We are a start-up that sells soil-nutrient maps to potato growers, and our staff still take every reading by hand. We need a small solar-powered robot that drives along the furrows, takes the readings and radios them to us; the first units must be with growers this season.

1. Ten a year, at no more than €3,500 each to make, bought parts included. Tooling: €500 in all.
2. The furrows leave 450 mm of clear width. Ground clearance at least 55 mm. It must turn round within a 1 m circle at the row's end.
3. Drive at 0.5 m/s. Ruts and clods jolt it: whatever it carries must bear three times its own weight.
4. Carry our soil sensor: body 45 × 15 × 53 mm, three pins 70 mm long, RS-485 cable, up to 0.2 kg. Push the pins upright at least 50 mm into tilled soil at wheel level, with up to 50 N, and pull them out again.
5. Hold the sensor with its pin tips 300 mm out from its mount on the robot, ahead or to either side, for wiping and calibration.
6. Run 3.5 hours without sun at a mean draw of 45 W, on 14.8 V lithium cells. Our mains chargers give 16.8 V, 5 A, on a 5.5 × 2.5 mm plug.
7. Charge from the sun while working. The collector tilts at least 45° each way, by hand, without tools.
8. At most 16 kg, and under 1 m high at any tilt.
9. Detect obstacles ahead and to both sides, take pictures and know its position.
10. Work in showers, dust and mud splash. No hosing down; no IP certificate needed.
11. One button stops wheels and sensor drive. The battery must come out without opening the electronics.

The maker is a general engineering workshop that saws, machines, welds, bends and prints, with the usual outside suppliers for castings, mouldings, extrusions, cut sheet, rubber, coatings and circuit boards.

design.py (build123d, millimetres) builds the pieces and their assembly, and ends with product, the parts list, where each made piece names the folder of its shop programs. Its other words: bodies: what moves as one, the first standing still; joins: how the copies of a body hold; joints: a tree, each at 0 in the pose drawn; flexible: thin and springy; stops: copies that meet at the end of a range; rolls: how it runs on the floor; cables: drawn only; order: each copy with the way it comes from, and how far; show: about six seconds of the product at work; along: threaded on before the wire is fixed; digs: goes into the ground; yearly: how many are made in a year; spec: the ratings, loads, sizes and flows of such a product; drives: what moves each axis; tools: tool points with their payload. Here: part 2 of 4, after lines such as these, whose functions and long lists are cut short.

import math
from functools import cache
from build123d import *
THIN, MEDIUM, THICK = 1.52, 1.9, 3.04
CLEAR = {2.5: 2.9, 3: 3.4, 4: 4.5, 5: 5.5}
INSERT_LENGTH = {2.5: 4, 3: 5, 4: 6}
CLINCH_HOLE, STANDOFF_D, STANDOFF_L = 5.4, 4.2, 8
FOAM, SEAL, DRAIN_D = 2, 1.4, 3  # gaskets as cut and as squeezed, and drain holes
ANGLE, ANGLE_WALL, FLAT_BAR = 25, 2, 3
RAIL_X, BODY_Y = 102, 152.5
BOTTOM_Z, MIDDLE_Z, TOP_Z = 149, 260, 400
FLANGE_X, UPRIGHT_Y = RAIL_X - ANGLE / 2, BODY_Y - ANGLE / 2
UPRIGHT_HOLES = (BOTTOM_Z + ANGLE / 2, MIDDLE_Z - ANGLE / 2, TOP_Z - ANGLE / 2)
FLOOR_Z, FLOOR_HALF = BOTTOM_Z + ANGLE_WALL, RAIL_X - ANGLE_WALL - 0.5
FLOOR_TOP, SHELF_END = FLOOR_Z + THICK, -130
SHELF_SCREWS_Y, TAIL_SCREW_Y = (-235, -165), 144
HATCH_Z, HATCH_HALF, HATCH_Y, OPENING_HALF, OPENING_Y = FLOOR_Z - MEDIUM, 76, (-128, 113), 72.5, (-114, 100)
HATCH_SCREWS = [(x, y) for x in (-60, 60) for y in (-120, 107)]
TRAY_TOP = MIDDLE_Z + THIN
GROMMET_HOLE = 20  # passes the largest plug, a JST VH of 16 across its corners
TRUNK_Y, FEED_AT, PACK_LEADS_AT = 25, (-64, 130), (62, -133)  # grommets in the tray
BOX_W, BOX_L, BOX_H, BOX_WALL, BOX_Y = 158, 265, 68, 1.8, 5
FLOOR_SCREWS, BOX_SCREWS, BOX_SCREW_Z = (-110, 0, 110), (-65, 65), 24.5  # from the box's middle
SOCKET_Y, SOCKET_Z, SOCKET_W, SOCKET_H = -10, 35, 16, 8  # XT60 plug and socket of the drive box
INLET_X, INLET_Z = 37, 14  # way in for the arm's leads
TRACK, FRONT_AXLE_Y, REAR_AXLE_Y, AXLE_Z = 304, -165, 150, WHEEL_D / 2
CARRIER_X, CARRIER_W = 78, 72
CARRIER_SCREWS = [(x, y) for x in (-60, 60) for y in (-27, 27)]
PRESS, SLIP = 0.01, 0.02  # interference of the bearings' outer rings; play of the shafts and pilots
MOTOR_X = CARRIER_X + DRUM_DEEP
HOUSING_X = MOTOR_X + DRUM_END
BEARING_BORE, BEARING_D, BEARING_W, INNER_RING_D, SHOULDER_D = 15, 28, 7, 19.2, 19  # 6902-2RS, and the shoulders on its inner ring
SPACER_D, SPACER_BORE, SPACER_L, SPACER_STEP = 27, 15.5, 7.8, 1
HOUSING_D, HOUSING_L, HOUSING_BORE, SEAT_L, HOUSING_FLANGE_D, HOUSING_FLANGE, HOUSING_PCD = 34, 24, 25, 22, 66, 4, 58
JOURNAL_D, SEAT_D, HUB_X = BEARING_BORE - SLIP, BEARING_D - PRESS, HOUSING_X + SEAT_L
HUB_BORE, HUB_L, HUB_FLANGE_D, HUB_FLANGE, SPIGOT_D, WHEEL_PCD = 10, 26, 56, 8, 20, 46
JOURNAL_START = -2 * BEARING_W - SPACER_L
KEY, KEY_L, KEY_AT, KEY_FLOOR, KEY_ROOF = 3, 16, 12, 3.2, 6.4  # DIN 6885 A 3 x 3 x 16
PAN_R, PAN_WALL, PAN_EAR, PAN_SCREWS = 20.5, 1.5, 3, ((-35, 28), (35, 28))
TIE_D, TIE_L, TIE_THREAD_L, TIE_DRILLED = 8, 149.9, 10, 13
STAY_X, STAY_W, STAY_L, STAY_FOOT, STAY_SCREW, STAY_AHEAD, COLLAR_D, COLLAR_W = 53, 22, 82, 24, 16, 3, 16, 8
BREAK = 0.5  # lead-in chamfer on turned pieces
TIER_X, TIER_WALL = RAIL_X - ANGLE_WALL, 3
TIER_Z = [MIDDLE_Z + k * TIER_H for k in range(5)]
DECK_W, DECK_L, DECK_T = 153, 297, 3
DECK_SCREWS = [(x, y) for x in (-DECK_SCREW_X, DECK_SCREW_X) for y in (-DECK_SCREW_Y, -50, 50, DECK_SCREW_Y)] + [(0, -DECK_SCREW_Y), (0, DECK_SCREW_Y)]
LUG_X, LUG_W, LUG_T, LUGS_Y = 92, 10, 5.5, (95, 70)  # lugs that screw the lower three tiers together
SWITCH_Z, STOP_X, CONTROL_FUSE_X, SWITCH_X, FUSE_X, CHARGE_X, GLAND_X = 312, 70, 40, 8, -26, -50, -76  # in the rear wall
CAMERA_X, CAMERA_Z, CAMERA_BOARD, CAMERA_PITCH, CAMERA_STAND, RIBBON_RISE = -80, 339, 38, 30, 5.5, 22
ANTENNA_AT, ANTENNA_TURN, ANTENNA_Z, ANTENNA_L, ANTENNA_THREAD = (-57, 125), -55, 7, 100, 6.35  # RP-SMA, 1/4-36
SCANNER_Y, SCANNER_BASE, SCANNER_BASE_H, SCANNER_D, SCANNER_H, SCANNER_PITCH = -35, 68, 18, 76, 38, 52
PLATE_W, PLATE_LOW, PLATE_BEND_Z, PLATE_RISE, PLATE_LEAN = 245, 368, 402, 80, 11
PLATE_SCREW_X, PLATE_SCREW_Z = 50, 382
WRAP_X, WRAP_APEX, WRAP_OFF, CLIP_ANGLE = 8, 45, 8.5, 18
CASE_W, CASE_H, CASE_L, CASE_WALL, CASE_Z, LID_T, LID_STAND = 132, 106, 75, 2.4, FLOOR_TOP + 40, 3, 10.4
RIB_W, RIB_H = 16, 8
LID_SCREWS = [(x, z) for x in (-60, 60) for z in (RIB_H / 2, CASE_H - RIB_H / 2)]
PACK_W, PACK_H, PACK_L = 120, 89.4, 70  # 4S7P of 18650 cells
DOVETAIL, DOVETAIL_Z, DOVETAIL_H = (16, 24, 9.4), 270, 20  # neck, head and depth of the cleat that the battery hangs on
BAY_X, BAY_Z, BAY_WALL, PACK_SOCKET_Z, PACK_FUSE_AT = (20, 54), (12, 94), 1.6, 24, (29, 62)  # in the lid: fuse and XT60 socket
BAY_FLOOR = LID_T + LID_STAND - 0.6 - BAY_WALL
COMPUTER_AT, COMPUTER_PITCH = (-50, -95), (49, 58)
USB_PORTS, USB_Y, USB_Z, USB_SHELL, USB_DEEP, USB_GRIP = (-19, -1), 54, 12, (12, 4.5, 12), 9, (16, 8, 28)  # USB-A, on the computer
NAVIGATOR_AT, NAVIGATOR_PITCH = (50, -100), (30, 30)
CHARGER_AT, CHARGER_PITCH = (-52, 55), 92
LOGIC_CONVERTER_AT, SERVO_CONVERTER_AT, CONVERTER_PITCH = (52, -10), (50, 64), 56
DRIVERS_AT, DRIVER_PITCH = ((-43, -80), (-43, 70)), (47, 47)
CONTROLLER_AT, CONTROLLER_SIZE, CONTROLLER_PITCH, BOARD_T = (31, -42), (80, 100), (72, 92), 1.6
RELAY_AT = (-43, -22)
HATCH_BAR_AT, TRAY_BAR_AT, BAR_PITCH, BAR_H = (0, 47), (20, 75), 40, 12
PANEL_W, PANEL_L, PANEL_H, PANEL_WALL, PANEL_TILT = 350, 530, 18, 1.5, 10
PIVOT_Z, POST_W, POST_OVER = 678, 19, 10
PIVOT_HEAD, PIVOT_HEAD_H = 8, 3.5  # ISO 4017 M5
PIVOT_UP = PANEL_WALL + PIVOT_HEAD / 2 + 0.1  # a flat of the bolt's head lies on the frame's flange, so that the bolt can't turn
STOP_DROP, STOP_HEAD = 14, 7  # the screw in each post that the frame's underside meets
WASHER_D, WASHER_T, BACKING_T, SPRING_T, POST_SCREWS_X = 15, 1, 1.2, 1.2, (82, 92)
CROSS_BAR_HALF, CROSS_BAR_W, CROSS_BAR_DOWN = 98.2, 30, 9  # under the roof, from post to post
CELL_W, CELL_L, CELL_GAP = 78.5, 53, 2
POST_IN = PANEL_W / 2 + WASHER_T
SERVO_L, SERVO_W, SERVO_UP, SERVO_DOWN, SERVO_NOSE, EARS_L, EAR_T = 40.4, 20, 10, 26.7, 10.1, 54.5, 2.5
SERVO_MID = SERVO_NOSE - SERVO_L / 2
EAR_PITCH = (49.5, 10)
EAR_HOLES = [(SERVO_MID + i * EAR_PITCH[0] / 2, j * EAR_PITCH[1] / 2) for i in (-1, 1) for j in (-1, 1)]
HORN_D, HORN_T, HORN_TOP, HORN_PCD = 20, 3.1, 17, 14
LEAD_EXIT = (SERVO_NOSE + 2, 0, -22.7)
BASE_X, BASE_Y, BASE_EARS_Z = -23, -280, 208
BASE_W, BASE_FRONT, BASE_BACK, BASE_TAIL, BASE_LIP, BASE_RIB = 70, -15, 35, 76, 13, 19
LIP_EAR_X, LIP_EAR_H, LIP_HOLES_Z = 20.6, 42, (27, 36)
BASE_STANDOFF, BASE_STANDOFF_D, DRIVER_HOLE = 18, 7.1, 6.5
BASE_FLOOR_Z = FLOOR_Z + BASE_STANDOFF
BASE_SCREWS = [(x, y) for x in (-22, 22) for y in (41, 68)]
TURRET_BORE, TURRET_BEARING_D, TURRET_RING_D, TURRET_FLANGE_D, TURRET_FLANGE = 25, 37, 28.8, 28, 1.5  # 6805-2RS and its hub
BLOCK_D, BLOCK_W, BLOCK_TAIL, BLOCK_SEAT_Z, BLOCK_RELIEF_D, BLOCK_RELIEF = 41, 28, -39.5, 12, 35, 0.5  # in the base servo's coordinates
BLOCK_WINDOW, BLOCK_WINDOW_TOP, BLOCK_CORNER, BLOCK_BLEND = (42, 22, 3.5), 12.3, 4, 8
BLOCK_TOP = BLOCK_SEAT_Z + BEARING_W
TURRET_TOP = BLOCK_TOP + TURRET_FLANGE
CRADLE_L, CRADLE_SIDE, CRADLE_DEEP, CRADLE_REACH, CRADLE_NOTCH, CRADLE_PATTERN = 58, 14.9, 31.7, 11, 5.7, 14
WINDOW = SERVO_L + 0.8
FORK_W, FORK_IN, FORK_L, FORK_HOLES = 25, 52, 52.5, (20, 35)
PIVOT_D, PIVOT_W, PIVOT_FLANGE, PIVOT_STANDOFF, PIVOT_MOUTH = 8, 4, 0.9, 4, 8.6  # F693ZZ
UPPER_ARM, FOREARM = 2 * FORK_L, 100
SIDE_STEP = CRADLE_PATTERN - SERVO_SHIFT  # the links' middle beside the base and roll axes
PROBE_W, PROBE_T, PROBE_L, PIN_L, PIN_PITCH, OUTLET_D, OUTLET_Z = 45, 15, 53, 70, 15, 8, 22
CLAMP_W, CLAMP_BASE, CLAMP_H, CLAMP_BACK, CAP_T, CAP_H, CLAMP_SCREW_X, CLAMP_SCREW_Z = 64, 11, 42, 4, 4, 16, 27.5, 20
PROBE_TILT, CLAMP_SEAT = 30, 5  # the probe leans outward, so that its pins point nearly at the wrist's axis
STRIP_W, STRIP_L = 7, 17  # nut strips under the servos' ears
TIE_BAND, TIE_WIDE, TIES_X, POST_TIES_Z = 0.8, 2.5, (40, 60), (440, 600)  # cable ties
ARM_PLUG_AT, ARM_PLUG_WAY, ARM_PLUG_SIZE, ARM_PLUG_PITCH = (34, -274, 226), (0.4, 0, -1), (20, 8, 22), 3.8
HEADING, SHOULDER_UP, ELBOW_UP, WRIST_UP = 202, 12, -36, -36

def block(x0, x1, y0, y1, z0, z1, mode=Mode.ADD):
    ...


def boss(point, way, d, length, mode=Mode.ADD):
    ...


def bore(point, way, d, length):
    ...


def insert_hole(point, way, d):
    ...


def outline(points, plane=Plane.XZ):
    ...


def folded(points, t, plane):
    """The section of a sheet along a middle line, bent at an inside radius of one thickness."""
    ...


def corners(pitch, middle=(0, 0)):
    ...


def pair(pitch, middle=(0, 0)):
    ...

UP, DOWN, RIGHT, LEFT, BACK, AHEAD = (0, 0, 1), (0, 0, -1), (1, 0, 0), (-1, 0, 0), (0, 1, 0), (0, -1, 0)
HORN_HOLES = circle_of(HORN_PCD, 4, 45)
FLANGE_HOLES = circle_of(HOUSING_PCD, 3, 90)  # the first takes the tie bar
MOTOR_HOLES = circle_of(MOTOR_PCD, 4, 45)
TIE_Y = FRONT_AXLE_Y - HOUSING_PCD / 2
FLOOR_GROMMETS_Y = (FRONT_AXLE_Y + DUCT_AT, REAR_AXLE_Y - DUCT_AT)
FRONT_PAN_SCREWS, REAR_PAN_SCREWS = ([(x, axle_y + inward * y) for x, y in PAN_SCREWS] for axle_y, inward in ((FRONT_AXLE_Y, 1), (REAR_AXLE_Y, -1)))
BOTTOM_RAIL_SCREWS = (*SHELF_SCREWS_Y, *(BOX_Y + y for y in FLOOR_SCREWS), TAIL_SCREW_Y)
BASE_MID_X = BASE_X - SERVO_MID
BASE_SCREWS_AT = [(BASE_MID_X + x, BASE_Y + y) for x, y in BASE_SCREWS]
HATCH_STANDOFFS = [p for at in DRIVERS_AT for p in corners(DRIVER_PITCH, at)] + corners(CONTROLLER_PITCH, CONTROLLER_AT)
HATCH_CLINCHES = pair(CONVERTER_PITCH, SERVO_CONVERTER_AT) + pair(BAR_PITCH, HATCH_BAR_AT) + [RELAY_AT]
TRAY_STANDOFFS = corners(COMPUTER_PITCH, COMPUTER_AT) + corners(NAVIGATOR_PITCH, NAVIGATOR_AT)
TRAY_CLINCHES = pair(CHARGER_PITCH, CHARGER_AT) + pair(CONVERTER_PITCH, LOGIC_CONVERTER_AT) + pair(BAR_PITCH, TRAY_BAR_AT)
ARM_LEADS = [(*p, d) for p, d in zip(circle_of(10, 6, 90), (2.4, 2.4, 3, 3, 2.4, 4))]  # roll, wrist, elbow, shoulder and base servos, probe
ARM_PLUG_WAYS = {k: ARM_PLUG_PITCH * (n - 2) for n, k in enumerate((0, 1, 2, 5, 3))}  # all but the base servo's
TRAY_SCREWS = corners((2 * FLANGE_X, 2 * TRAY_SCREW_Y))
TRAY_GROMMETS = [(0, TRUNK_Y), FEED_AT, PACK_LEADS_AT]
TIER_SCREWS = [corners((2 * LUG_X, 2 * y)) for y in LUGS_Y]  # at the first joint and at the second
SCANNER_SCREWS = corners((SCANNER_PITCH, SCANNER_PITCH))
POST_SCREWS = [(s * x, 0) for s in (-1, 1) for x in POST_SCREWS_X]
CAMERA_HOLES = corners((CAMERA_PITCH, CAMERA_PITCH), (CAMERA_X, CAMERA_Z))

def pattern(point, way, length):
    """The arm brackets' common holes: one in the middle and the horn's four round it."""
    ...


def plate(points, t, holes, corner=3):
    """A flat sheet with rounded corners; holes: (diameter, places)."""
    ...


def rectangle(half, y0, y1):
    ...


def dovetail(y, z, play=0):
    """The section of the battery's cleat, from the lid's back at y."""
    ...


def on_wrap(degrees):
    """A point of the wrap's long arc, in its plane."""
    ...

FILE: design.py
def make_battery_lid():
    """With the cleat that slides down into the housing, and a bay for the pack's fuse and socket."""
    z, low, high = DOVETAIL_Z - CASE_Z, PACK_SOCKET_Z - SOCKET_W / 2, PACK_SOCKET_Z + SOCKET_W / 2
    with BuildPart() as part:
        block(-CASE_W / 2, CASE_W / 2, 0, LID_T, 0, CASE_H)
        fillet(part.edges().filter_by(Axis.Y), 3)
        extrude(dovetail(LID_T, z), amount=DOVETAIL_H, dir=UP)
        chamfer([edge for edge in part.edges().filter_by_position(Axis.Z, z - 0.01, z + 0.01) if edge.center().Y > LID_T + 1], 1)
        block(*BAY_X, LID_T, BAY_FLOOR + BAY_WALL, *BAY_Z)
        block(BAY_X[0] + BAY_WALL, BAY_X[1] - BAY_WALL, 0, BAY_FLOOR, BAY_Z[0] + BAY_WALL, BAY_Z[1] - BAY_WALL, Mode.SUBTRACT)
        block(BAY_X[1] - 6, BAY_X[1], 0, BAY_FLOOR, low - 2, high + 2)
        block(BAY_X[1] - 6, BAY_X[1], BAY_FLOOR - SOCKET_H, BAY_FLOOR, low, high, Mode.SUBTRACT)
        for x, z in LID_SCREWS:
            bore((x, 0, z), BACK, CLEAR[3], LID_T)
    return part.part


def make_battery_fuse():
    """An in-line holder with its cap, lying flat in the lid's bay."""
    with BuildPart() as part:
        block(-5, 5, -10, 0, -12, 12)
        block(5, 19, -10, 0, -9, 9)
    return part.part


def make_battery_pack():
    with BuildPart() as part:
        block(-PACK_W / 2, PACK_W / 2, CASE_WALL - CASE_L, CASE_WALL - CASE_L + PACK_L, RIB_H, RIB_H + PACK_H)
        fillet(part.edges().filter_by(Axis.Y), 5)
    return part.part


def make_battery_pad():  # drawn squeezed by a third
    with BuildPart() as part:
        block(-18, 18, CASE_WALL - CASE_L + PACK_L, 0, CASE_H / 2 - 35, CASE_H / 2 + 35)
    return part.part


def make_battery_post():
    with BuildPart() as part:
        with BuildSketch():
            RegularPolygon(3.5, 6, major_radius=False)
        extrude(amount=CASE_Z - FLOOR_TOP)
        boss((0, 0, CASE_Z - FLOOR_TOP), UP, 4, 5.5)
        bore((0, 0, 0), UP, 4, 10)
    return part.part



def module(size, pitch, hole, parts):
    """A circuit board with its larger parts as blocks: (x0, x1, y0, y1, height)."""
    with BuildPart() as part:
        with BuildSketch():
            with Locations(size[2:] or (0, 0)):
                RectangleRounded(size[0], size[1], 3)
            with Locations(*corners(pitch)):
                Circle(hole / 2, mode=Mode.SUBTRACT)
        extrude(amount=BOARD_T)
        for *span, high in parts:
            block(*span, BOARD_T, BOARD_T + high)
    return part.part


def make_controller_board():
    return module(CONTROLLER_SIZE, CONTROLLER_PITCH, 3.2, [])


def make_computer():
    sockets = [*((x - 7, x + 7, 36, USB_Y, 16) for x in USB_PORTS), (10, 26, 33, USB_Y, 13.5)]
    wide, high = USB_SHELL[0], USB_SHELL[1] - 0.05  # the sockets' spring tabs press on the plugs
    with BuildPart() as part:
        add(module((56, 85, 0, 10), COMPUTER_PITCH, 2.7, [*sockets, (-27, -22, -25, 25, 8.5), (-12, 4, -12, 4, 8), (6, 27, 12, 15, 5.5), (21, 28, -25, -17, 3.2)]))
        for x in USB_PORTS:
            block(x - wide / 2, x + wide / 2, USB_Y - USB_DEEP, USB_Y, BOARD_T + USB_Z - high / 2, BOARD_T + USB_Z + high / 2, Mode.SUBTRACT)
    return part.part


def make_usb_plug():
    """z counts from its tip."""
    with BuildPart() as part:
        Box(*USB_SHELL, align=(Align.CENTER, Align.CENTER, Align.MIN))
        with BuildSketch(Plane.XY.offset(USB_SHELL[2])):
            RectangleRounded(*USB_GRIP[:2], 2)
        extrude(amount=USB_GRIP[2])
    return part.part


def make_navigator():
    return module((38, 38), NAVIGATOR_PITCH, 2.7, [(-11, 11, -11, 11, 6), (-6, 6, 13, 18, 4)])


def make_motor_driver():
    fins = [(x, x + 1.5, -12, 12, 22) for x in range(-16, 5, 4)]
    return module((55, 55), DRIVER_PITCH, 3.2, [(-16, 5.5, -12, 12, 6), *fins, (-15, 15, -27, -19, 10), (-15, 15, 19, 27, 10), (9, 17, -10, -2, 12), (9, 17, 2, 10, 12), (21, 26, -9, 9, 7)])


def potted(wide, high, pitch):
    with BuildPart() as part:
        block(-wide / 2, wide / 2, 6 - pitch / 2, pitch / 2 - 6, 0, high)
        fillet(part.edges().filter_by(Axis.Z), 3)
        with BuildSketch():
            SlotCenterToCenter(pitch, 11, rotation=90)
            with Locations(*pair(pitch)):
                Circle(CLEAR[4] / 2, mode=Mode.SUBTRACT)
        extrude(amount=3)
        for k in range(-2, 3):  # cooling ribs
            block(k * wide / 6 - 1, k * wide / 6 + 1, 9 - pitch / 2, pitch / 2 - 9, high, high + 3)
    return part.part


def make_converter():
    return potted(40, 18, CONVERTER_PITCH)


def make_charger():
    return potted(56, 20, CHARGER_PITCH)


def make_relay():
    with BuildPart() as part:
        block(-14, 14, 7, 35, 0, 26)
        block(-7, 7, -6, 7, 0, 3)
        bore((0, 0, 0), UP, CLEAR[4], 3)
        for x, y in corners((16, 16), (0, 21)):
            block(x - 3.1, x + 3.1, y - 0.4, y + 0.4, 26, 35)
    return part.part


def make_minus_bar():
    """Five screw terminals on a brass bar in an insulating foot."""
    with BuildPart() as part:
        with BuildSketch():
            SlotCenterToCenter(BAR_PITCH, 11, rotation=90)
            with Locations(*pair(BAR_PITCH)):
                Circle(CLEAR[4] / 2, mode=Mode.SUBTRACT)
        extrude(amount=3)
        block(-5.5, 5.5, -15, 15, 0, BAR_H)
        for k in range(-2, 3):
            bore((5.5, 6 * k, BAR_H / 2), LEFT, 4, 2)
    return part.part


def make_power_plug():
    with BuildPart() as part:
        block(-SOCKET_W / 2 + 0.05, SOCKET_W / 2 - 0.05, -SOCKET_H / 2 + 0.05, SOCKET_H / 2 - 0.05, -6, 16)
        for x in (-3.6, 3.6):
            bore((x, 0, 16), DOWN, 4, 8)
    return part.part


def make_stop_button():
    with BuildPart() as part:
        revolve(outline([(0, -9.5), (8, -9.5), (8, 0), (10, 0), (10, 5), (0, 5)]), Axis.Z)
        block(-5.5, 5.5, -5.5, 5.5, -34, -9.5)
    return part.part


def make_stop_button_head():
    with BuildPart() as part:
        revolve(outline([(0, 5), (6, 5), (6, 13), (15, 13), (15, 23), (12, 26), (0, 27)]), Axis.Z)
    return part.part


def make_main_switch():
    with BuildPart() as part:
        block(-14, 14, -8, 8, -TIER_WALL - 24, -TIER_WALL)
        boss((0, 0, -TIER_WALL), UP, 12, 11)
        boss((0, 0, 6), (0.15, 0, 1), 5, 19)
    return part.part


def make_fuse_holder():
    with BuildPart() as part:
        revolve(outline([(0, -36), (5, -36), (5, -12), (6, -12), (6, 0), (8, 0), (8, 3), (6.5, 3), (6.5, 12), (0, 12)]), Axis.Z)
    return part.part


def make_charge_socket():
    """For a 5.5 x 2.5 barrel plug, drawn with its cap on."""
    with BuildPart() as part:
        revolve(outline([(0, -18.5), (4.5, -18.5), (4.5, -14), (6, -14), (6, 0), (6.9, 0), (6.9, 4), (0, 4)]), Axis.Z)
    return part.part


def make_arm_plug():
    """In-line plug and socket, where the arm's leads part from the rover's."""
    with BuildPart() as part:
        Box(*ARM_PLUG_SIZE, align=(Align.CENTER, Align.CENTER, Align.MIN))
        fillet(part.edges().filter_by(Axis.Z), 1.5)
        for k, x in ARM_PLUG_WAYS.items():
            for z, inward in ((0, UP), (ARM_PLUG_SIZE[2], DOWN)):
                bore((x, 0, z), inward, ARM_LEADS[k][2], 2)
    return part.part


def make_gland():
    with BuildPart() as part:
        revolve(outline([(2, -8), (6, -8), (6, 5.5), (8.4, 5.5), (8.4, 17), (6, 22), (2, 22)]), Axis.Z)
        with BuildSketch():
            RegularPolygon(7.5, 6, major_radius=False)
            Circle(2, mode=Mode.SUBTRACT)
        extrude(amount=3.5)
    return part.part


def make_grommet(t, leads=()):
    """An open grommet, or a split one, slit from its rim to each lead (x, y, diameter): the plugs pass the bare hole, and it is folded in after them."""
    r = GROMMET_HOLE / 2
    with BuildPart() as part:
        revolve(outline([(r - 2.5, -1.5), (r + 1.5, -1.5), (r + 1.5, 0), (r, 0), (r, t), (r + 1.5, t), (r + 1.5, t + 1.5), (r - 2.5, t + 1.5)]), Axis.Z)
        if leads:
            boss((0, 0, 0), UP, GROMMET_HOLE - 3, t)
        for x, y, d in leads:
            bore((x, y, 0), UP, d, t)
            with Locations(Plane((x, y, t / 2), x_dir=(x, y, 0))):
                Box(r, 0.1, t + 3, align=(Align.MIN, Align.CENTER, Align.CENTER), mode=Mode.SUBTRACT)
    return part.part


# ---------------------------------------------------------------- panel

def make_post():
    """A post with its outrigger, which ends on the top rail; x counts from the rover's middle."""
    x, top = POST_IN + THICK / 2, PIVOT_Z - TOP_Z + POST_OVER
    with BuildPart() as part:
        extrude(folded([(RAIL_X - ANGLE, THICK / 2), (x, THICK / 2), (x, top)], THICK, Plane.XZ), amount=POST_W / 2, both=True)
        fillet(part.edges().filter_by(Axis.X).group_by(Axis.Z)[-1], 8)
        fillet(part.edges().filter_by(Axis.Z).group_by(Axis.X)[0], 2)
        for screw_x in POST_SCREWS_X:
            bore((screw_x, 0, 0), UP, CLEAR[4], THICK)
        bore((POST_IN, 0, PIVOT_Z - TOP_Z), RIGHT, CLEAR[5], THICK)
        bore((POST_IN, 0, PIVOT_Z - TOP_Z - STOP_DROP), RIGHT, 4, THICK)
    return part.part


def make_panel_frame():
    def ring(inset, z0, z1, mode=Mode.SUBTRACT):
        block(inset - PANEL_W / 2, PANEL_W / 2 - inset, inset - PANEL_L / 2, PANEL_L / 2 - inset, z0, z1, mode)

    with BuildPart() as part:
        ring(0, 0, PANEL_H, Mode.ADD)
        ring(12, 0, PANEL_H)
        ring(8, PANEL_WALL, PANEL_H)
        ring(PANEL_WALL, PANEL_WALL, PANEL_H - 6.2)
        ring(PANEL_WALL, PANEL_H - 5.2, PANEL_H - 1.2)
        for z in (PANEL_H - 6, 1.2):  # the profile's two lines
            with BuildSketch(Plane.XY.offset(z)):
                Rectangle(PANEL_W, PANEL_L)
                Rectangle(PANEL_W - 0.8, PANEL_L - 0.8, mode=Mode.SUBTRACT)
            extrude(amount=0.8, mode=Mode.SUBTRACT)
        for s in (-1, 1):
            bore((s * PANEL_W / 2, 0, PIVOT_UP), (-s, 0, 0), 5.2, PANEL_WALL)
    return part.part


def make_panel_glass():
    with BuildPart() as part:
        block(3 - PANEL_W / 2, PANEL_W / 2 - 3, 3 - PANEL_L / 2, PANEL_L / 2 - 3, PANEL_H - 5.2, PANEL_H - 1.2)
    return part.part


def make_panel_cells():  # drawn on the laminate's face
    with BuildPart() as part:
        with BuildSketch(Plane.XY.offset(PANEL_H - 1.2)):
            with GridLocations(CELL_W + CELL_GAP, CELL_L + CELL_GAP, 4, 9):
                Rectangle(CELL_W, CELL_L)
            with GridLocations(2 * (CELL_W + CELL_GAP), 3 * (CELL_L + CELL_GAP), 3, 4):  # the wafers' cut corners
                RegularPolygon(10, 4, mode=Mode.SUBTRACT)
        extrude(amount=0.2)
    return part.part


def make_junction_box():
    with BuildPart() as part:
        block(-30, 30, 25, 75, PANEL_H - 17.2, PANEL_H - 5.2)
        fillet(part.edges().filter_by(Axis.Z), 3)
    return part.part


# ---------------------------------------------------------------- arm

def servo_case(z0, z1):
    """The servo's case between two of its heights."""
    with BuildPart() as part:
        with BuildSketch(Plane.XY.offset(-SERVO_DOWN)):
            with Locations((SERVO_MID, 0)):
                RectangleRounded(SERVO_L, SERVO_W, 1)
        extrude(amount=SERVO_UP + SERVO_DOWN)
        for z in (-20.3, -3):  # seams between floor, middle and lid
            with BuildSketch(Plane.XY.offset(z)):
                with Locations((SERVO_MID, 0)):
                    Rectangle(SERVO_L + 1, SERVO_W + 1)
                    Rectangle(SERVO_L - 0.5, SERVO_W - 0.5, mode=Mode.SUBTRACT)
            extrude(amount=0.3, mode=Mode.SUBTRACT)
        with BuildSketch():
            with Locations((SERVO_MID, 0)):
                RectangleRounded(EARS_L, SERVO_W, 1.6)
            with Locations(*EAR_HOLES):
                Circle(2, mode=Mode.SUBTRACT)
        extrude(amount=EAR_T)
        boss((0, 0, SERVO_UP), UP, 13, 1.6)
        boss((-8, 0, SERVO_UP), UP, 10, 1.6)
        bore((0, 0, SERVO_UP - 0.4), UP, 6, 2)
        block(SERVO_NOSE, LEAD_EXIT[0], -3, 3, LEAD_EXIT[2] - 2, LEAD_EXIT[2] + 2)
        block(-50, 50, -20, 20, z0, z1, Mode.INTERSECT)
    return part.part


def make_servo():
    return servo_case(-SERVO_DOWN, HORN_TOP)


def make_elbow_servo_lid():
    return servo_case(-3, HORN_TOP)


def make_elbow_servo_middle():
    return servo_case(-20, -3)


def make_elbow_servo_floor():
    return servo_case(-SERVO_DOWN, -20)


def make_servo_horn():
    """The output with its disc horn and sunk centre screw; its 25 teeth are left out"""
    low = HORN_TOP - HORN_T
    with BuildPart() as part:
        revolve(outline([(0, SERVO_UP - 0.35), (2.95, SERVO_UP - 0.35), (2.95, 12), (4.5, 12), (4.5, low), (HORN_D / 2, low), (HORN_D / 2, HORN_TOP), (3, HORN_TOP), (3, HORN_TOP - 1), (0, HORN_TOP - 0.3)]), Axis.Z)
        for p in HORN_HOLES:
            bore((*p, low), UP, 3, HORN_T)
    return part.part


def make_servo_cradle():
    """Holds a servo by its ears, in the servo's coordinates: a side plate, two ear tabs and a floor for the pivot."""
    t = MEDIUM
    line = [(CRADLE_REACH, -t / 2), (t / 2 - CRADLE_SIDE, -t / 2), (t / 2 - CRADLE_SIDE, t / 2 - CRADLE_DEEP), (CRADLE_REACH, t / 2 - CRADLE_DEEP)]
    with BuildPart() as part:
        extrude(folded(line, t, Plane.YZ.offset(SERVO_MID)), amount=CRADLE_L / 2, both=True)
        fillet(part.edges().filter_by(Axis.Z).group_by(Axis.Y)[-1], 2.5)
        block(SERVO_MID - WINDOW / 2, SERVO_MID + WINDOW / 2, -CRADLE_SIDE, CRADLE_REACH, -CRADLE_NOTCH, 0, Mode.SUBTRACT)
        for p in EAR_HOLES:
            bore((*p, 0), DOWN, CLEAR[3], t)
        for x in (0, 2 * SERVO_MID):
            pattern((x, -CRADLE_SIDE, -CRADLE_PATTERN), BACK, t)
        bore((0, 0, -CRADLE_DEEP), UP, STANDOFF_D, t)
    return part.part


def make_nut_strip():
    """Takes both screws of a servo's ear, where no spanner has room."""
    return plate(rectangle(STRIP_W / 2, -STRIP_L / 2, STRIP_L / 2), THICK, [(3, pair(EAR_PITCH[1]))], 1.5)


def make_fork():
    """A long U: its back lies on x = 0, its pivot FORK_L along x."""
    t, y, r = MEDIUM, (FORK_IN + MEDIUM) / 2, FORK_W / 2
    with BuildPart() as part:
        extrude(folded([(FORK_L + r, -y), (t / 2, -y), (t / 2, y), (FORK_L + r, y)], t, Plane.XY), amount=r, both=True)
        with BuildSketch(Plane.XZ):
            Rectangle(FORK_L, FORK_W, align=(Align.MIN, Align.CENTER))
            with Locations((FORK_L, 0)):
                Circle(r)
        extrude(amount=FORK_IN, both=True, mode=Mode.INTERSECT)
        pattern((0, 0, 0), RIGHT, t)
        for d, x, z in [(PIVOT_D - PRESS, FORK_L, 0), *((CLEAR[3], FORK_L + u, v) for u, v in HORN_HOLES), *((CLEAR[3], x, 0) for x in FORK_HOLES)]:
            bore((x, -FORK_IN, z), BACK, d, 2 * FORK_IN)
        with Locations(Plane((FORK_L, -FORK_IN / 2 - t, 0), z_dir=AHEAD)):  # the bearing's lead-in
            CounterSinkHole((PIVOT_D - PRESS) / 2, PIVOT_MOUTH / 2, t, 90)
    return part.part


def make_elbow_bracket():
    """Joins the elbow's cradle to the forearm's fork, in the forearm's coordinates."""
    t, x, z = MEDIUM, FOREARM - FORK_L, -CRADLE_SIDE - MEDIUM / 2
    with BuildPart() as part:
        extrude(folded([(10, z), (x - t / 2, z), (x - t / 2, FORK_W / 2)], t, Plane.XZ.offset(SIDE_STEP / 2)), amount=FORK_W / 2, both=True)
        fillet(part.edges().filter_by(Axis.X).group_by(Axis.Z)[-1] + part.edges().filter_by(Axis.Z).group_by(Axis.X)[0], 2.5)
        pattern((-2 * SERVO_MID, -SIDE_STEP, -CRADLE_SIDE), DOWN, t)
        pattern((x, 0, 0), LEFT, t)
    return part.part


def make_base_bracket():
    """Holds the base servo upright ahead of the shelf: a floor, two walls with ear tabs and a front lip that rises at one end."""
    t, high = MEDIUM, BASE_EARS_Z - BASE_FLOOR_Z
    x, top, lip = (BASE_W - t) / 2, high - t / 2, BASE_W / 2 - 2 * t - 2
    with BuildPart() as part:
        line = [(-WINDOW / 2, top), (-x, top), (-x, t / 2), (x, t / 2), (x, top), (WINDOW / 2, top)]
        extrude(folded(line, t, Plane.XZ.offset(-BASE_FRONT)), amount=BASE_TAIL - BASE_FRONT, dir=BACK)
        block(-BASE_W, BASE_W, BASE_BACK, BASE_TAIL, BASE_RIB, high, Mode.SUBTRACT)
        line = [(BASE_FRONT, t / 2), (BASE_FRONT - 2 * t, t / 2), (BASE_FRONT - 2 * t, BASE_LIP)]
        extrude(folded(line, t, Plane.YZ), amount=lip, both=True)
        face = BASE_FRONT - 2.5 * t
        block(LIP_EAR_X, lip, face, face + t, BASE_LIP, LIP_EAR_H)  # no wider than the lip, for the brake's punch
        for z in LIP_HOLES_Z:
            bore(((LIP_EAR_X + lip) / 2, face, z), BACK, CLEAR[3], t)
        for px, py in EAR_HOLES:
            bore((px - SERVO_MID, py, high), DOWN, CLEAR[3], t)
            bore((px - SERVO_MID, py, 0), UP, DRIVER_HOLE, t)
        for p in BASE_SCREWS:
            bore((*p, 0), UP, CLEAR[4], t)
        for s in (-1, 1):
            pattern((s * BASE_W / 2, (BASE_FRONT + BASE_BACK) / 2, high / 2), (-s, 0, 0), t)
    return part.part


def block_outline():
    with BuildSketch(Plane.XY.offset(EAR_T)) as sketch:
        Circle(BLOCK_D / 2)
        Rectangle(-BLOCK_TAIL, BLOCK_W, align=(Align.MAX, Align.CENTER))
        fillet(sketch.vertices().group_by(Axis.X)[1], BLOCK_BLEND)
        fillet(sketch.vertices().group_by(Axis.X)[0], BLOCK_CORNER)
    return sketch.sketch


def make_bearing_block():
    """Stands on the base servo's ears, takes their four screws, and holds the bearing that carries the arm."""
    with BuildPart() as part:
        extrude(block_outline(), amount=BLOCK_SEAT_Z - EAR_T)
        boss((0, 0, BLOCK_SEAT_Z), UP, BLOCK_D, BEARING_W)
        bore((0, 0, BLOCK_SEAT_Z), UP, TURRET_BEARING_D - PRESS, BEARING_W)
        chamfer(part.edges().group_by(Axis.Z)[-1].sort_by(SortBy.RADIUS)[0], BREAK)
        bore((0, 0, BLOCK_SEAT_Z), DOWN, BLOCK_RELIEF_D, BLOCK_RELIEF)
        with BuildSketch():
            with Locations((SERVO_MID, 0)):
                RectangleRounded(*BLOCK_WINDOW)
        extrude(amount=BLOCK_WINDOW_TOP, mode=Mode.SUBTRACT)
        for p in EAR_HOLES:
            bore((*p, 0), UP, 3, BLOCK_SEAT_Z)
    return part.part


def make_turret_hub():
    """A cup over the base servo's horn, which runs in the base bearing: the horn only turns it."""
    r, cup, flange = (TURRET_BORE - SLIP) / 2, HORN_D / 2 + 0.05, TURRET_FLANGE_D / 2
    with BuildPart() as part:
        revolve(outline([(cup + BREAK, BLOCK_SEAT_Z), (r - BREAK, BLOCK_SEAT_Z), (r, BLOCK_SEAT_Z + BREAK), (r, BLOCK_TOP), (flange, BLOCK_TOP), (flange, TURRET_TOP),
                         (0, TURRET_TOP), (0, HORN_TOP), (cup, HORN_TOP), (cup, BLOCK_SEAT_Z + BREAK)]), Axis.Z)
        pattern((0, 0, HORN_TOP), UP, TURRET_TOP - HORN_TOP)
    return part.part


def make_probe_clamp():
    """z runs along the probe from the middle of the horn, on which the clamp stands with a slanted foot."""
    back, lip = PROBE_T / 2 + CLAMP_BACK, 1 - PROBE_T / 2
    foot = Plane.XY.rotated((PROBE_TILT, 0, 0))
    with BuildPart() as part:
        block(-CLAMP_W / 2, CLAMP_W / 2, -back, back, -back, CLAMP_H)
        fillet(part.edges().filter_by(Axis.Y), 3)
        split(bisect_by=foot)
        block(-CLAMP_W / 2, CLAMP_W / 2, -back, lip, CLAMP_BASE, CLAMP_H, Mode.SUBTRACT)
        block(-PROBE_W / 2 - 0.3, PROBE_W / 2 + 0.3, lip, PROBE_T / 2, CLAMP_BASE, CLAMP_H, Mode.SUBTRACT)
        with BuildSketch(Plane.YZ):  # takes the probe's cable outlet, which pulls it out of the soil
            with Locations((-PROBE_T / 2, CLAMP_BASE + OUTLET_Z)):
                SlotCenterToCenter(PROBE_T, OUTLET_D + 0.4)
        extrude(amount=CLAMP_W, mode=Mode.SUBTRACT)
        for p in HORN_HOLES:
            bore(foot.from_local_coords(p), foot.z_dir, CLEAR[3], CLAMP_SEAT)
        with BuildSketch(foot.offset(CLAMP_SEAT)):  # room for the screws' heads
            with Locations((0, -HORN_PCD / 2)):
                RectangleRounded(HORN_PCD + 2.5, 2 * HORN_PCD + 2.5, 3)
        extrude(amount=CLAMP_H, mode=Mode.SUBTRACT)
        for s in (-1, 1):
            insert_hole((s * CLAMP_SCREW_X, lip, CLAMP_SCREW_Z), BACK, 3)
    return part.part


def make_clamp_cap():
    with BuildPart() as part:
        block(-CLAMP_W / 2, CLAMP_W / 2, -PROBE_T / 2 - CAP_T, -PROBE_T / 2, CLAMP_SCREW_Z - CAP_H / 2, CLAMP_SCREW_Z + CAP_H / 2)
        fillet(part.edges().filter_by(Axis.Y), 3)
        for s in (-1, 1):
            bore((s * CLAMP_SCREW_X, -PROBE_T / 2, CLAMP_SCREW_Z), AHEAD, CLEAR[3], CAP_T)
    return part.part


def make_soil_probe():
    with BuildPart() as part:
        block(-PROBE_W / 2, PROBE_W / 2, -PROBE_T / 2, PROBE_T / 2, 0, PROBE_L)
        fillet(part.edges().filter_by(Axis.Z), 2)
        boss((PROBE_W / 2, 0, OUTLET_Z), RIGHT, OUTLET_D, 10)
    return part.part


def make_probe_pins():
    with BuildPart() as part:
        for x in (-PIN_PITCH, 0, PIN_PITCH):
            boss((x, 0, PROBE_L), UP, 3, PIN_L - 6)
            with Locations((x, 0, PROBE_L + PIN_L - 3)):
                Cone(1.5, 0.2, 6)
    return part.part


# ---------------------------------------------------------------- standard parts

def hex_socket(across, top, depth):
    with BuildSketch(Plane.XY.offset(top - depth)) as sketch:
        RegularPolygon(across / 2, 6, major_radius=False)
    return sketch.sketch


@cache
def make_screw(d, length):
    """ISO 7380 button head."""
    head, high, key = {2.5: (4.7, 1.5, 1.5), 3: (5.7, 1.65, 2), 4: (7.6, 2.2, 2.5), 5: (9.5, 2.75, 3)}[d]
    with BuildPart() as part:
        with BuildSketch(Plane.XZ):
            with BuildLine():
                Polyline((0.62 * key, high), (0, high), (0, -length), (0.38 * d, -length), (d / 2, 0.12 * d - length), (d / 2, 0), (head / 2, 0), (head / 2, 0.15 * high))
                RadiusArc((head / 2, 0.15 * high), (0.62 * key, high), -0.6 * head)
            make_face()
        revolve(axis=Axis.Z)
        extrude(hex_socket(key, high, 0.6 * high), amount=high, mode=Mode.SUBTRACT)
    return part.part


def make_motor_screw():
    """ISO 10642 M3 x 10."""
    with BuildPart() as part:
        revolve(outline([(0, -10), (1.2, -10), (1.5, -9.7), (1.5, -1.86), (3.36, 0), (0, 0)]), Axis.Z)
        extrude(hex_socket(2, 0, 1.1), amount=2, mode=Mode.SUBTRACT)
    return part.part


def make_cap_screw(length):
    """ISO 4762 M4."""
    with BuildPart() as part:
        revolve(outline([(0, -length), (1.5, -length), (2, 0.5 - length), (2, 0), (STOP_HEAD / 2, 0), (STOP_HEAD / 2, 3.6), (STOP_HEAD / 2 - 0.4, 4), (0, 4)]), Axis.Z)
        extrude(hex_socket(3, 4, 2), amount=2, mode=Mode.SUBTRACT)
    return part.part


def make_pivot_bolt():
    """ISO 4017 M5 x 20."""
    with BuildPart() as part:
        revolve(outline([(0, -20), (1.9, -20), (2.5, -19.4), (2.5, 0), (0, 0)]), Axis.Z)
        extrude(hex_socket(PIVOT_HEAD, PIVOT_HEAD_H, PIVOT_HEAD_H), amount=PIVOT_HEAD_H)
    return part.part


def make_set_screw():
    """ISO 4026 M4 x 5."""
    with BuildPart() as part:
        revolve(outline([(0, -5), (1.5, -5), (2, -4.5), (2, 0), (0, 0)]), Axis.Z)
        extrude(hex_socket(2, 0, 2), amount=2, mode=Mode.SUBTRACT)
    return part.part


@cache
def make_nut(d, across, high, collar=0):
    with BuildPart() as part:
        extrude(hex_socket(across, high, high), amount=high)
        if collar:
            boss((0, 0, high), UP, 0.94 * across, collar)
        bore((0, 0, 0), UP, d, high + collar)
    return part.part


def make_wing_nut():
    """DIN 315 M5."""
    with BuildPart() as part:
        Cone(5, 4, 6.5, align=(Align.CENTER, Align.CENTER, Align.MIN))
        for s in (-1, 1):
            extrude(outline([(s * x, z) for x, z in ((3.5, 2.3), (9.5, 6), (12.5, 11.5), (8.5, 13), (3.5, 6.5))]), amount=1, both=True)
        bore((0, 0, 0), UP, 5, 6.5)
    return part.part


@cache
def make_sleeve(outer, inner, z0, z1):
    """Washers, spacers, collars, inserts, standoffs and inner rings."""
    with BuildPart() as part:
        boss((0, 0, z0), UP, outer, z1 - z0)
        bore((0, 0, z0), UP, inner, z1 - z0)
    return part.part


def make_insert(d):
    return make_sleeve(d + 1, d, -INSERT_LENGTH[d], 0)


def make_clinch_nut():
    with BuildPart() as part:
        revolve(outline([(2, -0.9), (CLINCH_HOLE / 2, -0.9), (CLINCH_HOLE / 2, 0), (3.95, 0), (3.95, 2), (2, 2)]), Axis.Z)
    return part.part


def make_bearing(outside, inner_ring):
    """The outer ring with its seals."""
    r, w, inner = outside / 2, BEARING_W, inner_ring / 2 + 0.05
    with BuildPart() as part:
        revolve(outline([(inner, 0.3), (r - 1.8, 0.3), (r - 1.8, 0), (r - 0.3, 0), (r, 0.3), (r, w - 0.3), (r - 0.3, w), (r - 1.8, w), (r - 1.8, w - 0.3), (inner, w - 0.3)]), Axis.Z)
    return part.part


def make_inner_ring(outside, inside):
    with BuildPart() as part:
        add(make_sleeve(outside, inside, 0, BEARING_W))
        chamfer(part.edges().filter_by(GeomType.CIRCLE).group_by(SortBy.RADIUS)[0], 0.3)
    return part.part


def make_stay_collar():
    """DIN 705 A 8."""
    with BuildPart() as part:
        add(make_sleeve(COLLAR_D, TIE_D + 0.04, 0, COLLAR_W))
        bore((0, 0, COLLAR_W / 2), RIGHT, 4, COLLAR_D)
    return part.part


def make_pivot_bearing():
    r, low = PIVOT_D / 2, PIVOT_FLANGE - PIVOT_W
    with BuildPart() as part:
        revolve(outline([(2.33, low + 0.2), (3.3, low + 0.2), (3.3, low), (r, low), (r, 0), (4.75, 0), (4.75, PIVOT_FLANGE), (3.3, PIVOT_FLANGE), (3.3, PIVOT_FLANGE - 0.2), (2.33, PIVOT_FLANGE - 0.2)]), Axis.Z)
    return part.part


def cable_tie(points, plane):
    """A band drawn tight round an outline, with its head at the second corner."""
    with BuildPart() as part:
        with BuildSketch(plane):
            inside = Polygon(*points, align=None)
            offset(amount=TIE_BAND)
            with Locations(points[1]):
                Rectangle(4, 4)
            add(inside, mode=Mode.SUBTRACT)
        extrude(amount=TIE_WIDE / 2, both=True)
    return part.part


def make_arm_tie():
    y, z = FORK_IN / 2, FORK_W / 2
    return cable_tie([(y, -z), (y + MEDIUM, -z), (y + 6.4, -5), (y + 6.4, z), (y, z)], Plane.YZ)


def make_post_tie():
    y = POST_W / 2
    return cable_tie([(THICK, -y), (THICK + 0.4, y + 3.8), (-0.4, y + 3.8), (0, -y)], Plane.XY)


def make_key():
    with BuildPart() as part:
        with BuildSketch():
            SlotOverall(KEY_L, KEY)
        extrude(amount=KEY)
    return part.part


# ---------------------------------------------------------------- places, in the order of assembly

AT, BODIES, JOINS, STEPS = {}, {"frame": []}, [], [[]]


def at(point, way=UP, x=None):
    return Location(Plane(point, x_dir=x, z_dir=way))


def point(frame, x=0, y=0, z=0):
    return [round(v, 3) for v in (frame * Pos(x, y, z)).position]


def way(frame, direction=UP):
    return [round(v, 6) for v in (frame * Pos(direction)).position - frame.position]


def copy(name, place, body="frame"):
    AT.setdefault(name, []).append(place)
    BODIES.setdefault(body, []).append(f"{name}-{len(AT[name])}")
    return BODIES[body][-1]


def step(copies, direction=None, travel=40, **more):
    STEPS[-1].append({"put": copies, **({"from": list(direction), "travel": travel} if direction else {}), **more})


def put(name, place, direction=None, travel=40, body="frame", **more):
    step([made := copy(name, place, body)], direction, travel, **more)
    return made


def fit(name, places, body="frame", travel=18, into=None, side=None):
    """Screws, nuts and inserts come in along their own axis; into: the piece that they are pressed into; side: where they reach that axis from."""
    by_way = {}
    for place in places:
        by_way.setdefault(tuple(way(place)), []).append(copy(name, place, body))
    for direction, copies in by_way.items():
        if side:
            step(copies, path=[[v * travel for v in direction], [v * 35 for v in side]])
        else:
            step(copies, direction, travel)
        JOINS.extend([c, into, "press"] for c in copies if into)
    return [c for copies in by_way.values() for c in copies]


def aside():
    STEPS.append([])


def bring(group, direction=None, travel=40, **more):
    steps = STEPS.pop()
    STEPS[-1].append({"group": group, "steps": steps})
    step(["@" + group], direction, travel, **more)


def grommet(name, place, host):
    JOINS.append([put(name, place, way(place), 10), host, "snap"])

def clinch(screws, grip, host):
    """A clinch nut for each screw, swaged into the host's far face, grip below the screw's head."""
    fit("Clinch nut", [p * at((0, 0, -grip), DOWN) for p in screws], into=host)


def upright_holes(z, sides=(-1, 1)):
    return [at((s * (RAIL_X + FLAT_BAR), y, z), (s, 0, 0)) for s in sides for y in (-UPRIGHT_Y, UPRIGHT_Y)]


def bearing(name, place, body, direction, host):
    rings = [copy(name, place), copy(name + " inner ring", place, body)]
    step(rings, direction, 30)
    JOINS.append([rings[0], host, "press"])


# Chassis
FRAME_SCREW = "Frame screw, thread lock"
floor = put("Floor plate", Pos(0, 0, FLOOR_Z))
fit("Clinch nut", [at((*p, FLOOR_TOP)) for p in HATCH_SCREWS + REAR_PAN_SCREWS], into=floor)
for name, s in (("Left bottom rail", -1), ("Right bottom rail", 1)):
    aside()
    bottom_rail = put(name, Pos(s * RAIL_X, 0, BOTTOM_Z) * Rot(0, 0, 90 + 90 * s))
    clinch([at((s * FLANGE_X, y, FLOOR_Z)) for y in BOTTOM_RAIL_SCREWS], ANGLE_WALL, bottom_rail)
    clinch(upright_holes(UPRIGHT_HOLES[0], [s]), FLAT_BAR + ANGLE_WALL, bottom_rail)
    bring(name.lower(), (s, 0, 0), 40)
for s in (-1, 1):
    put("Box rail", Pos(s * BOX_W / 2, BOX_Y, FLOOR_TOP) * Rot(0, 0, 90 - 90 * s), UP)
fit(FRAME_SCREW, [at((s * FLANGE_X, BOX_Y + y, FLOOR_TOP + ANGLE_WALL)) for s in (-1, 1) for y in FLOOR_SCREWS])
aside()
shelf = put("Arm shelf", Pos(0, 0, FLOOR_Z))
fit("Clinch nut", [at((*p, FLOOR_TOP)) for p in FRONT_PAN_SCREWS], into=shelf)
fit("Base standoff", [at((*p, FLOOR_Z)) for p in BASE_SCREWS_AT], travel=25, into=shelf)
bring("shelf", AHEAD, 125)
fit(FRAME_SCREW, [at((s * FLANGE_X, y, FLOOR_TOP)) for s in (-1, 1) for y in (*SHELF_SCREWS_Y, TAIL_SCREW_Y)])

# Axles; a corner's z runs outward along the axle, its y toward the tie bar
CORNERS, WHEELS = {}, {}
for end, axle_y, ahead in (("front", FRONT_AXLE_Y, -1), ("rear", REAR_AXLE_Y, 1)):
    sides = {f"{end} {side} wheel": at((0, axle_y, AXLE_Z), (s, 0, 0), (0, 0, -s * ahead)) for side, s in (("left", -1), ("right", 1))}
    CORNERS.update(sides)
    axle, screws = Pos(0, axle_y, AXLE_Z) * Rot(0, 0, 90 + 90 * ahead), [at((x, axle_y + y, FLOOR_TOP)) for x, y in CARRIER_SCREWS]
    aside()
    carrier = put("Axle carrier", axle)
    clinch([c * Pos(*p, CARRIER_X) for c in sides.values() for p in FLANGE_HOLES[1:]], THICK, carrier)
    clinch(screws, 2 * THICK, carrier)
    bring(f"{end} carrier", DOWN, 40)
    fit(FRAME_SCREW, screws)
    aside()
    put("Tie bar", at((-TIE_L / 2, axle_y + ahead * HOUSING_PCD / 2, AXLE_Z), RIGHT))
    if end == "front":
        put("Stay collar", collar := at((STAY_X - THICK, TIE_Y, AXLE_Z), LEFT, AHEAD), RIGHT)
        fit("Set screw, thread lock", [collar * at((TIE_D / 2 + 5, 0, COLLAR_W / 2), RIGHT)])
        stay_screw = [at((STAY_X - STAY_SCREW, TIE_Y, FLOOR_TOP))]
        clinch(stay_screw, 3 * THICK, put("Tie stay", Pos(STAY_X, TIE_Y, FLOOR_Z - THICK), RIGHT))
    bring(f"{end} tie", (0, ahead, 0), 70)
    if end == "front":
        fit("Stay screw, thread lock", stay_screw)
    for name, c in sides.items():
        out, inward = way(c), way(c, DOWN)
        aside()
        put("Drive drum", c * Pos(0, 0, CARRIER_X))
        motor = [copy("Gear motor", c * Pos(0, 0, MOTOR_X)), copy("Gear motor shaft", c * Pos(0, 0, MOTOR_X), name)]
        step(motor, inward, 60)
        fit("Motor screw, thread lock", [c * Pos(*p, HOUSING_X) for p in MOTOR_HOLES])
        WHEELS[name] = {"motor": motor}
        aside()
        housing = put("Bearing housing", c * Pos(0, 0, HOUSING_X))
        bearing("Wheel bearing", c * Pos(0, 0, HUB_X - BEARING_W), name, inward, housing)
        put("Bearing spacer", c * Pos(0, 0, HUB_X - BEARING_W - SPACER_L), inward, 30, name)
        bearing("Wheel bearing", c * Pos(0, 0, HUB_X + JOURNAL_START), name, inward, housing)
        put("Stub axle", c * Pos(0, 0, HUB_X), inward, 80, name)
        bring(f"{name} bearings", out, 25)
        bring(f"{name} drive", out, 90)
        fit("Tie screw, thread lock", [c * Pos(*FLANGE_HOLES[0], HOUSING_X + HOUSING_FLANGE)], travel=60)
        fit("Flange screw, thread lock", [c * Pos(*p, HOUSING_X + HOUSING_FLANGE) for p in FLANGE_HOLES[1:]], travel=60)
        put("Key", c * at((0, KEY_FLOOR, HUB_X + KEY_AT), BACK, UP), way(c, BACK), 10, name)
        put("Wheel hub", c * Pos(0, 0, HUB_X) * Rot(0, 0, 90), out, 60, name)
        fit("Axle washer", [c * Pos(0, 0, HUB_X + HUB_L)], name, 30)
        fit("Axle nut", [c * Pos(0, 0, HUB_X + HUB_L + 1.6)], name, 30)

# Drive electrics on the hatch; every lead is plugged from above before the drive box goes over them
BOARD_Z = HATCH_Z + STANDOFF_L
aside()
hatch = put("Hatch", Pos(0, 0, HATCH_Z))
fit("Hatch standoff", [at((*p, HATCH_Z)) for p in HATCH_STANDOFFS], into=hatch)
fit("Clinch nut", [at((*p, HATCH_Z), DOWN) for p in HATCH_CLINCHES], into=hatch)
for p in DRIVERS_AT:
    put("Motor driver", Pos(*p, BOARD_Z), UP)
put("Controller board", Pos(*CONTROLLER_AT, BOARD_Z), UP)
fit("Board screw, thread lock", [at((*p, BOARD_Z + BOARD_T)) for p in HATCH_STANDOFFS])
put("Servo converter", Pos(*SERVO_CONVERTER_AT, FLOOR_Z), UP)
put("Power relay", Pos(*RELAY_AT, FLOOR_Z), UP)
put("Minus bar", Pos(*HATCH_BAR_AT, FLOOR_Z), UP)
fit("Module screw, thread lock", [at((*p, FLOOR_Z + 3)) for p in HATCH_CLINCHES])
bring("hatch", DOWN, 110)
fit("Module screw, thread lock", [at((*p, HATCH_Z), DOWN) for p in HATCH_SCREWS])
for y, turn in zip(FLOOR_GROMMETS_Y, (0, 180)):
    grommet("Hatch grommet", Pos(0, y, HATCH_Z) * Rot(0, 0, turn), hatch)
for axle_y, turn, screws in ((FRONT_AXLE_Y, 0, FRONT_PAN_SCREWS), (REAR_AXLE_Y, 180, REAR_PAN_SCREWS)):
    put("Motor pan", Pos(0, axle_y, AXLE_Z) * Rot(0, 0, turn), DOWN, 90)
    fit("Pan screw, locking patch", [at((*p, FLOOR_Z - THICK - PAN_EAR), DOWN) for p in screws])
JOINS.append([put("Box gasket", Pos(0, BOX_Y, FLOOR_TOP), UP, 60), floor, "glue"])
aside()
box = put("Drive box", Pos(0, BOX_Y, FLOOR_TOP))
BOX_HOLES = [at((s * BOX_W / 2, BOX_Y + y, FLOOR_TOP + BOX_SCREW_Z), (s, 0, 0)) for s in (-1, 1) for y in BOX_SCREWS]
fit("Insert M3", BOX_HOLES, into=box)
SOCKET = at((-BOX_W / 2, BOX_Y + SOCKET_Y, FLOOR_TOP + SOCKET_Z), LEFT, BACK)
JOINS.append([put("Power plug", SOCKET, LEFT, 15), box, "glue"])
grommet("Box grommet", Pos(0, TRUNK_Y, FLOOR_TOP + BOX_H - BOX_WALL), box)
grommet("Inlet grommet", at((INLET_X, BOX_Y - BOX_L / 2 + BOX_WALL, FLOOR_TOP + INLET_Z), AHEAD, RIGHT), box)
bring("drive box", UP, 80)
fit("Box screw, locking patch", [p * Pos(0, 0, ANGLE_WALL) for p in BOX_HOLES], travel=30)

# The arm's base; the servo finds its place by its horn in the hub before its ear screws are tightened
BASE = Pos(BASE_X, BASE_Y, BASE_EARS_Z) * Rot(0, 0, 180)
BASE_TURNED = Pos(BASE_X, BASE_Y, BASE_EARS_Z) * Rot(0, 0, HEADING)
aside()
put("Base bracket", Pos(BASE_MID_X, BASE_Y, BASE_FLOOR_Z))
SERVOS = {"base": [copy("Base servo", BASE), copy("Base horn", BASE_TURNED, "turret")]}
step(SERVOS["base"], path=[[0, 0, 4], [0, -45, 0]])
aside()
bearing("Base bearing", BASE * Pos(0, 0, BLOCK_SEAT_Z), "turret", UP, put("Bearing block", BASE))
bring("bearing block", UP, 30)
put("Turret hub", BASE_TURNED, UP, 20, "turret")
fit("Block screw, thread lock", [BASE * at((*p, -MEDIUM), DOWN) for p in EAR_HOLES], travel=55)
bring("arm base", UP, 40)
fit(FRAME_SCREW, [at((*p, BASE_FLOOR_Z + MEDIUM)) for p in BASE_SCREWS_AT])

# Uprights, and the housing's foot on the middle rails
for x, y in corners((2 * RAIL_X + FLAT_BAR, 2 * UPRIGHT_Y)):
    put("Upright", Pos(x, y, BOTTOM_Z), (math.copysign(1, x), 0, 0))
fit(FRAME_SCREW, upright_holes(UPRIGHT_HOLES[0]))
aside()
base_tier = put("Base tier", Pos(0, 0, MIDDLE_Z))
fit("Insert M4", [at((*p, TRAY_TOP), DOWN) for p in TRAY_SCREWS], into=base_tier)
fit("Insert M3", [at((*p, TIER_Z[1])) for p in TIER_SCREWS[0]], into=base_tier)
aside()
tray = put("Tray", Pos(0, 0, MIDDLE_Z))
fit("Tray standoff", [at((*p, MIDDLE_Z)) for p in TRAY_STANDOFFS], into=tray)
fit("Clinch nut", [at((*p, MIDDLE_Z), DOWN) for p in TRAY_CLINCHES], into=tray)
for p in TRAY_GROMMETS:
    grommet("Tray grommet", Pos(*p, MIDDLE_Z), tray)
bring("tray", DOWN, 30)
for name, s, turn in (("Left middle rail", -1, Rot(180, 0, 0)), ("Right middle rail", 1, Rot(0, 180, 0))):
    aside()
    clinch(upright_holes(UPRIGHT_HOLES[1], [s]), FLAT_BAR + ANGLE_WALL, put(name, Pos(s * RAIL_X, 0, MIDDLE_Z) * turn))
    bring(name.lower(), DOWN, 40)
fit("Housing screw, locking patch", [at((*p, MIDDLE_Z - ANGLE_WALL), DOWN) for p in TRAY_SCREWS])
bring("housing foot", UP, 180)
fit(FRAME_SCREW, upright_holes(UPRIGHT_HOLES[1]))

# Modules on the tray, then the tiers
COMPUTER = Pos(*COMPUTER_AT, MIDDLE_Z + STANDOFF_L)
computer = put("Computer", COMPUTER, UP)
put("Navigation module", Pos(*NAVIGATOR_AT, MIDDLE_Z + STANDOFF_L), UP)
fit("Small screw, locking patch", [at((*p, MIDDLE_Z + STANDOFF_L + BOARD_T)) for p in TRAY_STANDOFFS])
put("Charge controller", Pos(*CHARGER_AT, TRAY_TOP), UP)
put("Logic converter", Pos(*LOGIC_CONVERTER_AT, TRAY_TOP), UP)
put("Minus bar", Pos(*TRAY_BAR_AT, TRAY_TOP), UP)
fit("Module screw, thread lock", [at((*p, TRAY_TOP + 3)) for p in TRAY_CLINCHES])
USB_PLUGS = [COMPUTER * at((x, USB_Y - USB_DEEP, BOARD_T + USB_Z), BACK, RIGHT) for x in USB_PORTS]
fit("USB plug", USB_PLUGS, travel=USB_DEEP + 3, into=computer)
STOP, CONTROL_FUSE, SWITCH, FUSE, CHARGE, GLAND = (at((x, BODY_Y, SWITCH_Z), BACK, RIGHT) for x in (STOP_X, CONTROL_FUSE_X, SWITCH_X, FUSE_X, CHARGE_X, GLAND_X))
BEHIND = at((0, 0, -TIER_WALL), DOWN)
aside()
switch_tier = put("Switch tier", Pos(0, 0, TIER_Z[1]))
fit("Insert M3", [at((*p, TIER_Z[2])) for p in TIER_SCREWS[1]], into=switch_tier)
step([copy("Stop button", STOP), copy("Stop button head", STOP)], BACK, 45)
fit("Stop button nut", [STOP * BEHIND], travel=40)
put("Main switch", SWITCH, AHEAD)
fit("Panel nut", [SWITCH], travel=30)
for name, place in (("Fuse holder", FUSE), ("Control fuse holder", CONTROL_FUSE), ("Charge socket", CHARGE)):
    put(name, place, BACK, 45)
    fit("Panel nut", [place * BEHIND], travel=40)
put("Cable gland", GLAND, BACK)
fit("Gland nut", [GLAND * BEHIND])
bring("switch tier", UP, 130)
fit("Cover screw, locking patch", [at((*p, TIER_Z[1] + LUG_T)) for p in TIER_SCREWS[0]])
aside()
camera_tier = put("Camera tier", Pos(0, 0, TIER_Z[2]))
fit("Insert M2.5", [at((x, -BODY_Y - CAMERA_STAND, z), AHEAD) for x, z in CAMERA_HOLES], into=camera_tier)
bring("camera tier", UP, 90)
fit("Cover screw, locking patch", [at((*p, TIER_Z[2] + LUG_T)) for p in TIER_SCREWS[1]])
CAMERA = at((CAMERA_X, -BODY_Y - CAMERA_STAND, CAMERA_Z), AHEAD, RIGHT)
step([copy(name, CAMERA) for name in ("Camera board", "Camera lens", "Camera ribbon")], AHEAD, 25)
fit("Small screw, locking patch", [at((x, -BODY_Y - CAMERA_STAND - BOARD_T, z), AHEAD) for x, z in CAMERA_HOLES], travel=50)
aside()
top_tier = put("Top tier", Pos(0, 0, TIER_Z[3]))
PLATE_HOLES = [at((s * PLATE_SCREW_X, BODY_Y, PLATE_SCREW_Z), BACK) for s in (-1, 1)]
DECK_Z, CROSS_BAR_Z = TIER_Z[4] - DECK_T, TIER_Z[4] - CROSS_BAR_DOWN - THICK
fit("Insert M4", [p * Pos(0, 0, -FLAT_BAR - ANGLE_WALL) for p in upright_holes(UPRIGHT_HOLES[2])] + PLATE_HOLES, into=top_tier)
fit("Insert M3", [at((*p, DECK_Z - SEAL)) for p in DECK_SCREWS], into=top_tier)
aside()
cross_bar = put("Cross bar", Pos(0, 0, CROSS_BAR_Z))
fit("Clinch nut", [at((*p, CROSS_BAR_Z), DOWN) for p in POST_SCREWS], into=cross_bar)
bring("cross bar", DOWN, 35)
JOINS += [[cross_bar, top_tier, "glue"], [put("Deck gasket", Pos(0, 0, DECK_Z - SEAL), UP, 15), top_tier, "glue"]]  # the bar is glued to stay put until the posts' screws are in
bring("top tier", UP, 60)
put("Top rail", Pos(-RAIL_X, 0, TOP_Z) * Rot(180, 0, 0), UP)
put("Top rail", Pos(RAIL_X, 0, TOP_Z) * Rot(0, 180, 0), UP)
fit("Housing screw, locking patch", upright_holes(UPRIGHT_HOLES[2]))
SCANNER, ANTENNA = Pos(0, SCANNER_Y, TIER_Z[4] + SEAL), Pos(*ANTENNA_AT, TIER_Z[4]) * Rot(0, 0, ANTENNA_TURN)
aside()
deck = put("Deck", Pos(0, 0, DECK_Z))
JOINS.append([put("Scanner gasket", Pos(0, SCANNER_Y, TIER_Z[4]), UP, 15), deck, "glue"])
step([copy("Scanner base", SCANNER), copy("Scanner head", SCANNER * Rot(0, 0, 35), "scanner head")], UP)
fit("Cover screw, locking patch", [SCANNER * at((*p, -SEAL - DECK_T), DOWN) for p in SCANNER_SCREWS])
put("Antenna", ANTENNA, UP, 20)
fit("Antenna nut", [ANTENNA * at((0, 0, -DECK_T), DOWN)])
bring("deck", UP, 30)
fit("Cover screw, locking patch", [at((*p, TIER_Z[4])) for p in DECK_SCREWS])
PLATE = Pos(0, BODY_Y, PLATE_BEND_Z)
WRAP = PLATE * Pos(0, THIN / 2, 0) * Rot(90 + PLATE_LEAN, 0, 0) * Pos(0, 0, THIN / 2 + WRAP_OFF)
rear_plate = put("Rear plate", PLATE, BACK)
fit("Module screw, thread lock", [p * Pos(0, 0, THIN) for p in PLATE_HOLES])
clips = [put("Wrap clip", WRAP * Pos(on_wrap(a)) * Rot(0, 0, a), way(WRAP), 15) for a in (-CLIP_ANGLE - 1.5, CLIP_ANGLE + 2.5)]
wrap = put("Spiral wrap", WRAP, in_place="wound")
JOINS += [[c, other, how] for c in clips for other, how in ((rear_plate, "glue"), (wrap, "clamp"))]

# Arm; a link's x runs along it, its y along its pitch axis
TURRET = Pos(BASE_X, BASE_Y, BASE_EARS_Z + TURRET_TOP + CRADLE_SIDE) * Rot(0, 0, HEADING) * Pos(0, SIDE_STEP, 0)
UPPER = TURRET * Rot(0, -SHOULDER_UP, 0)
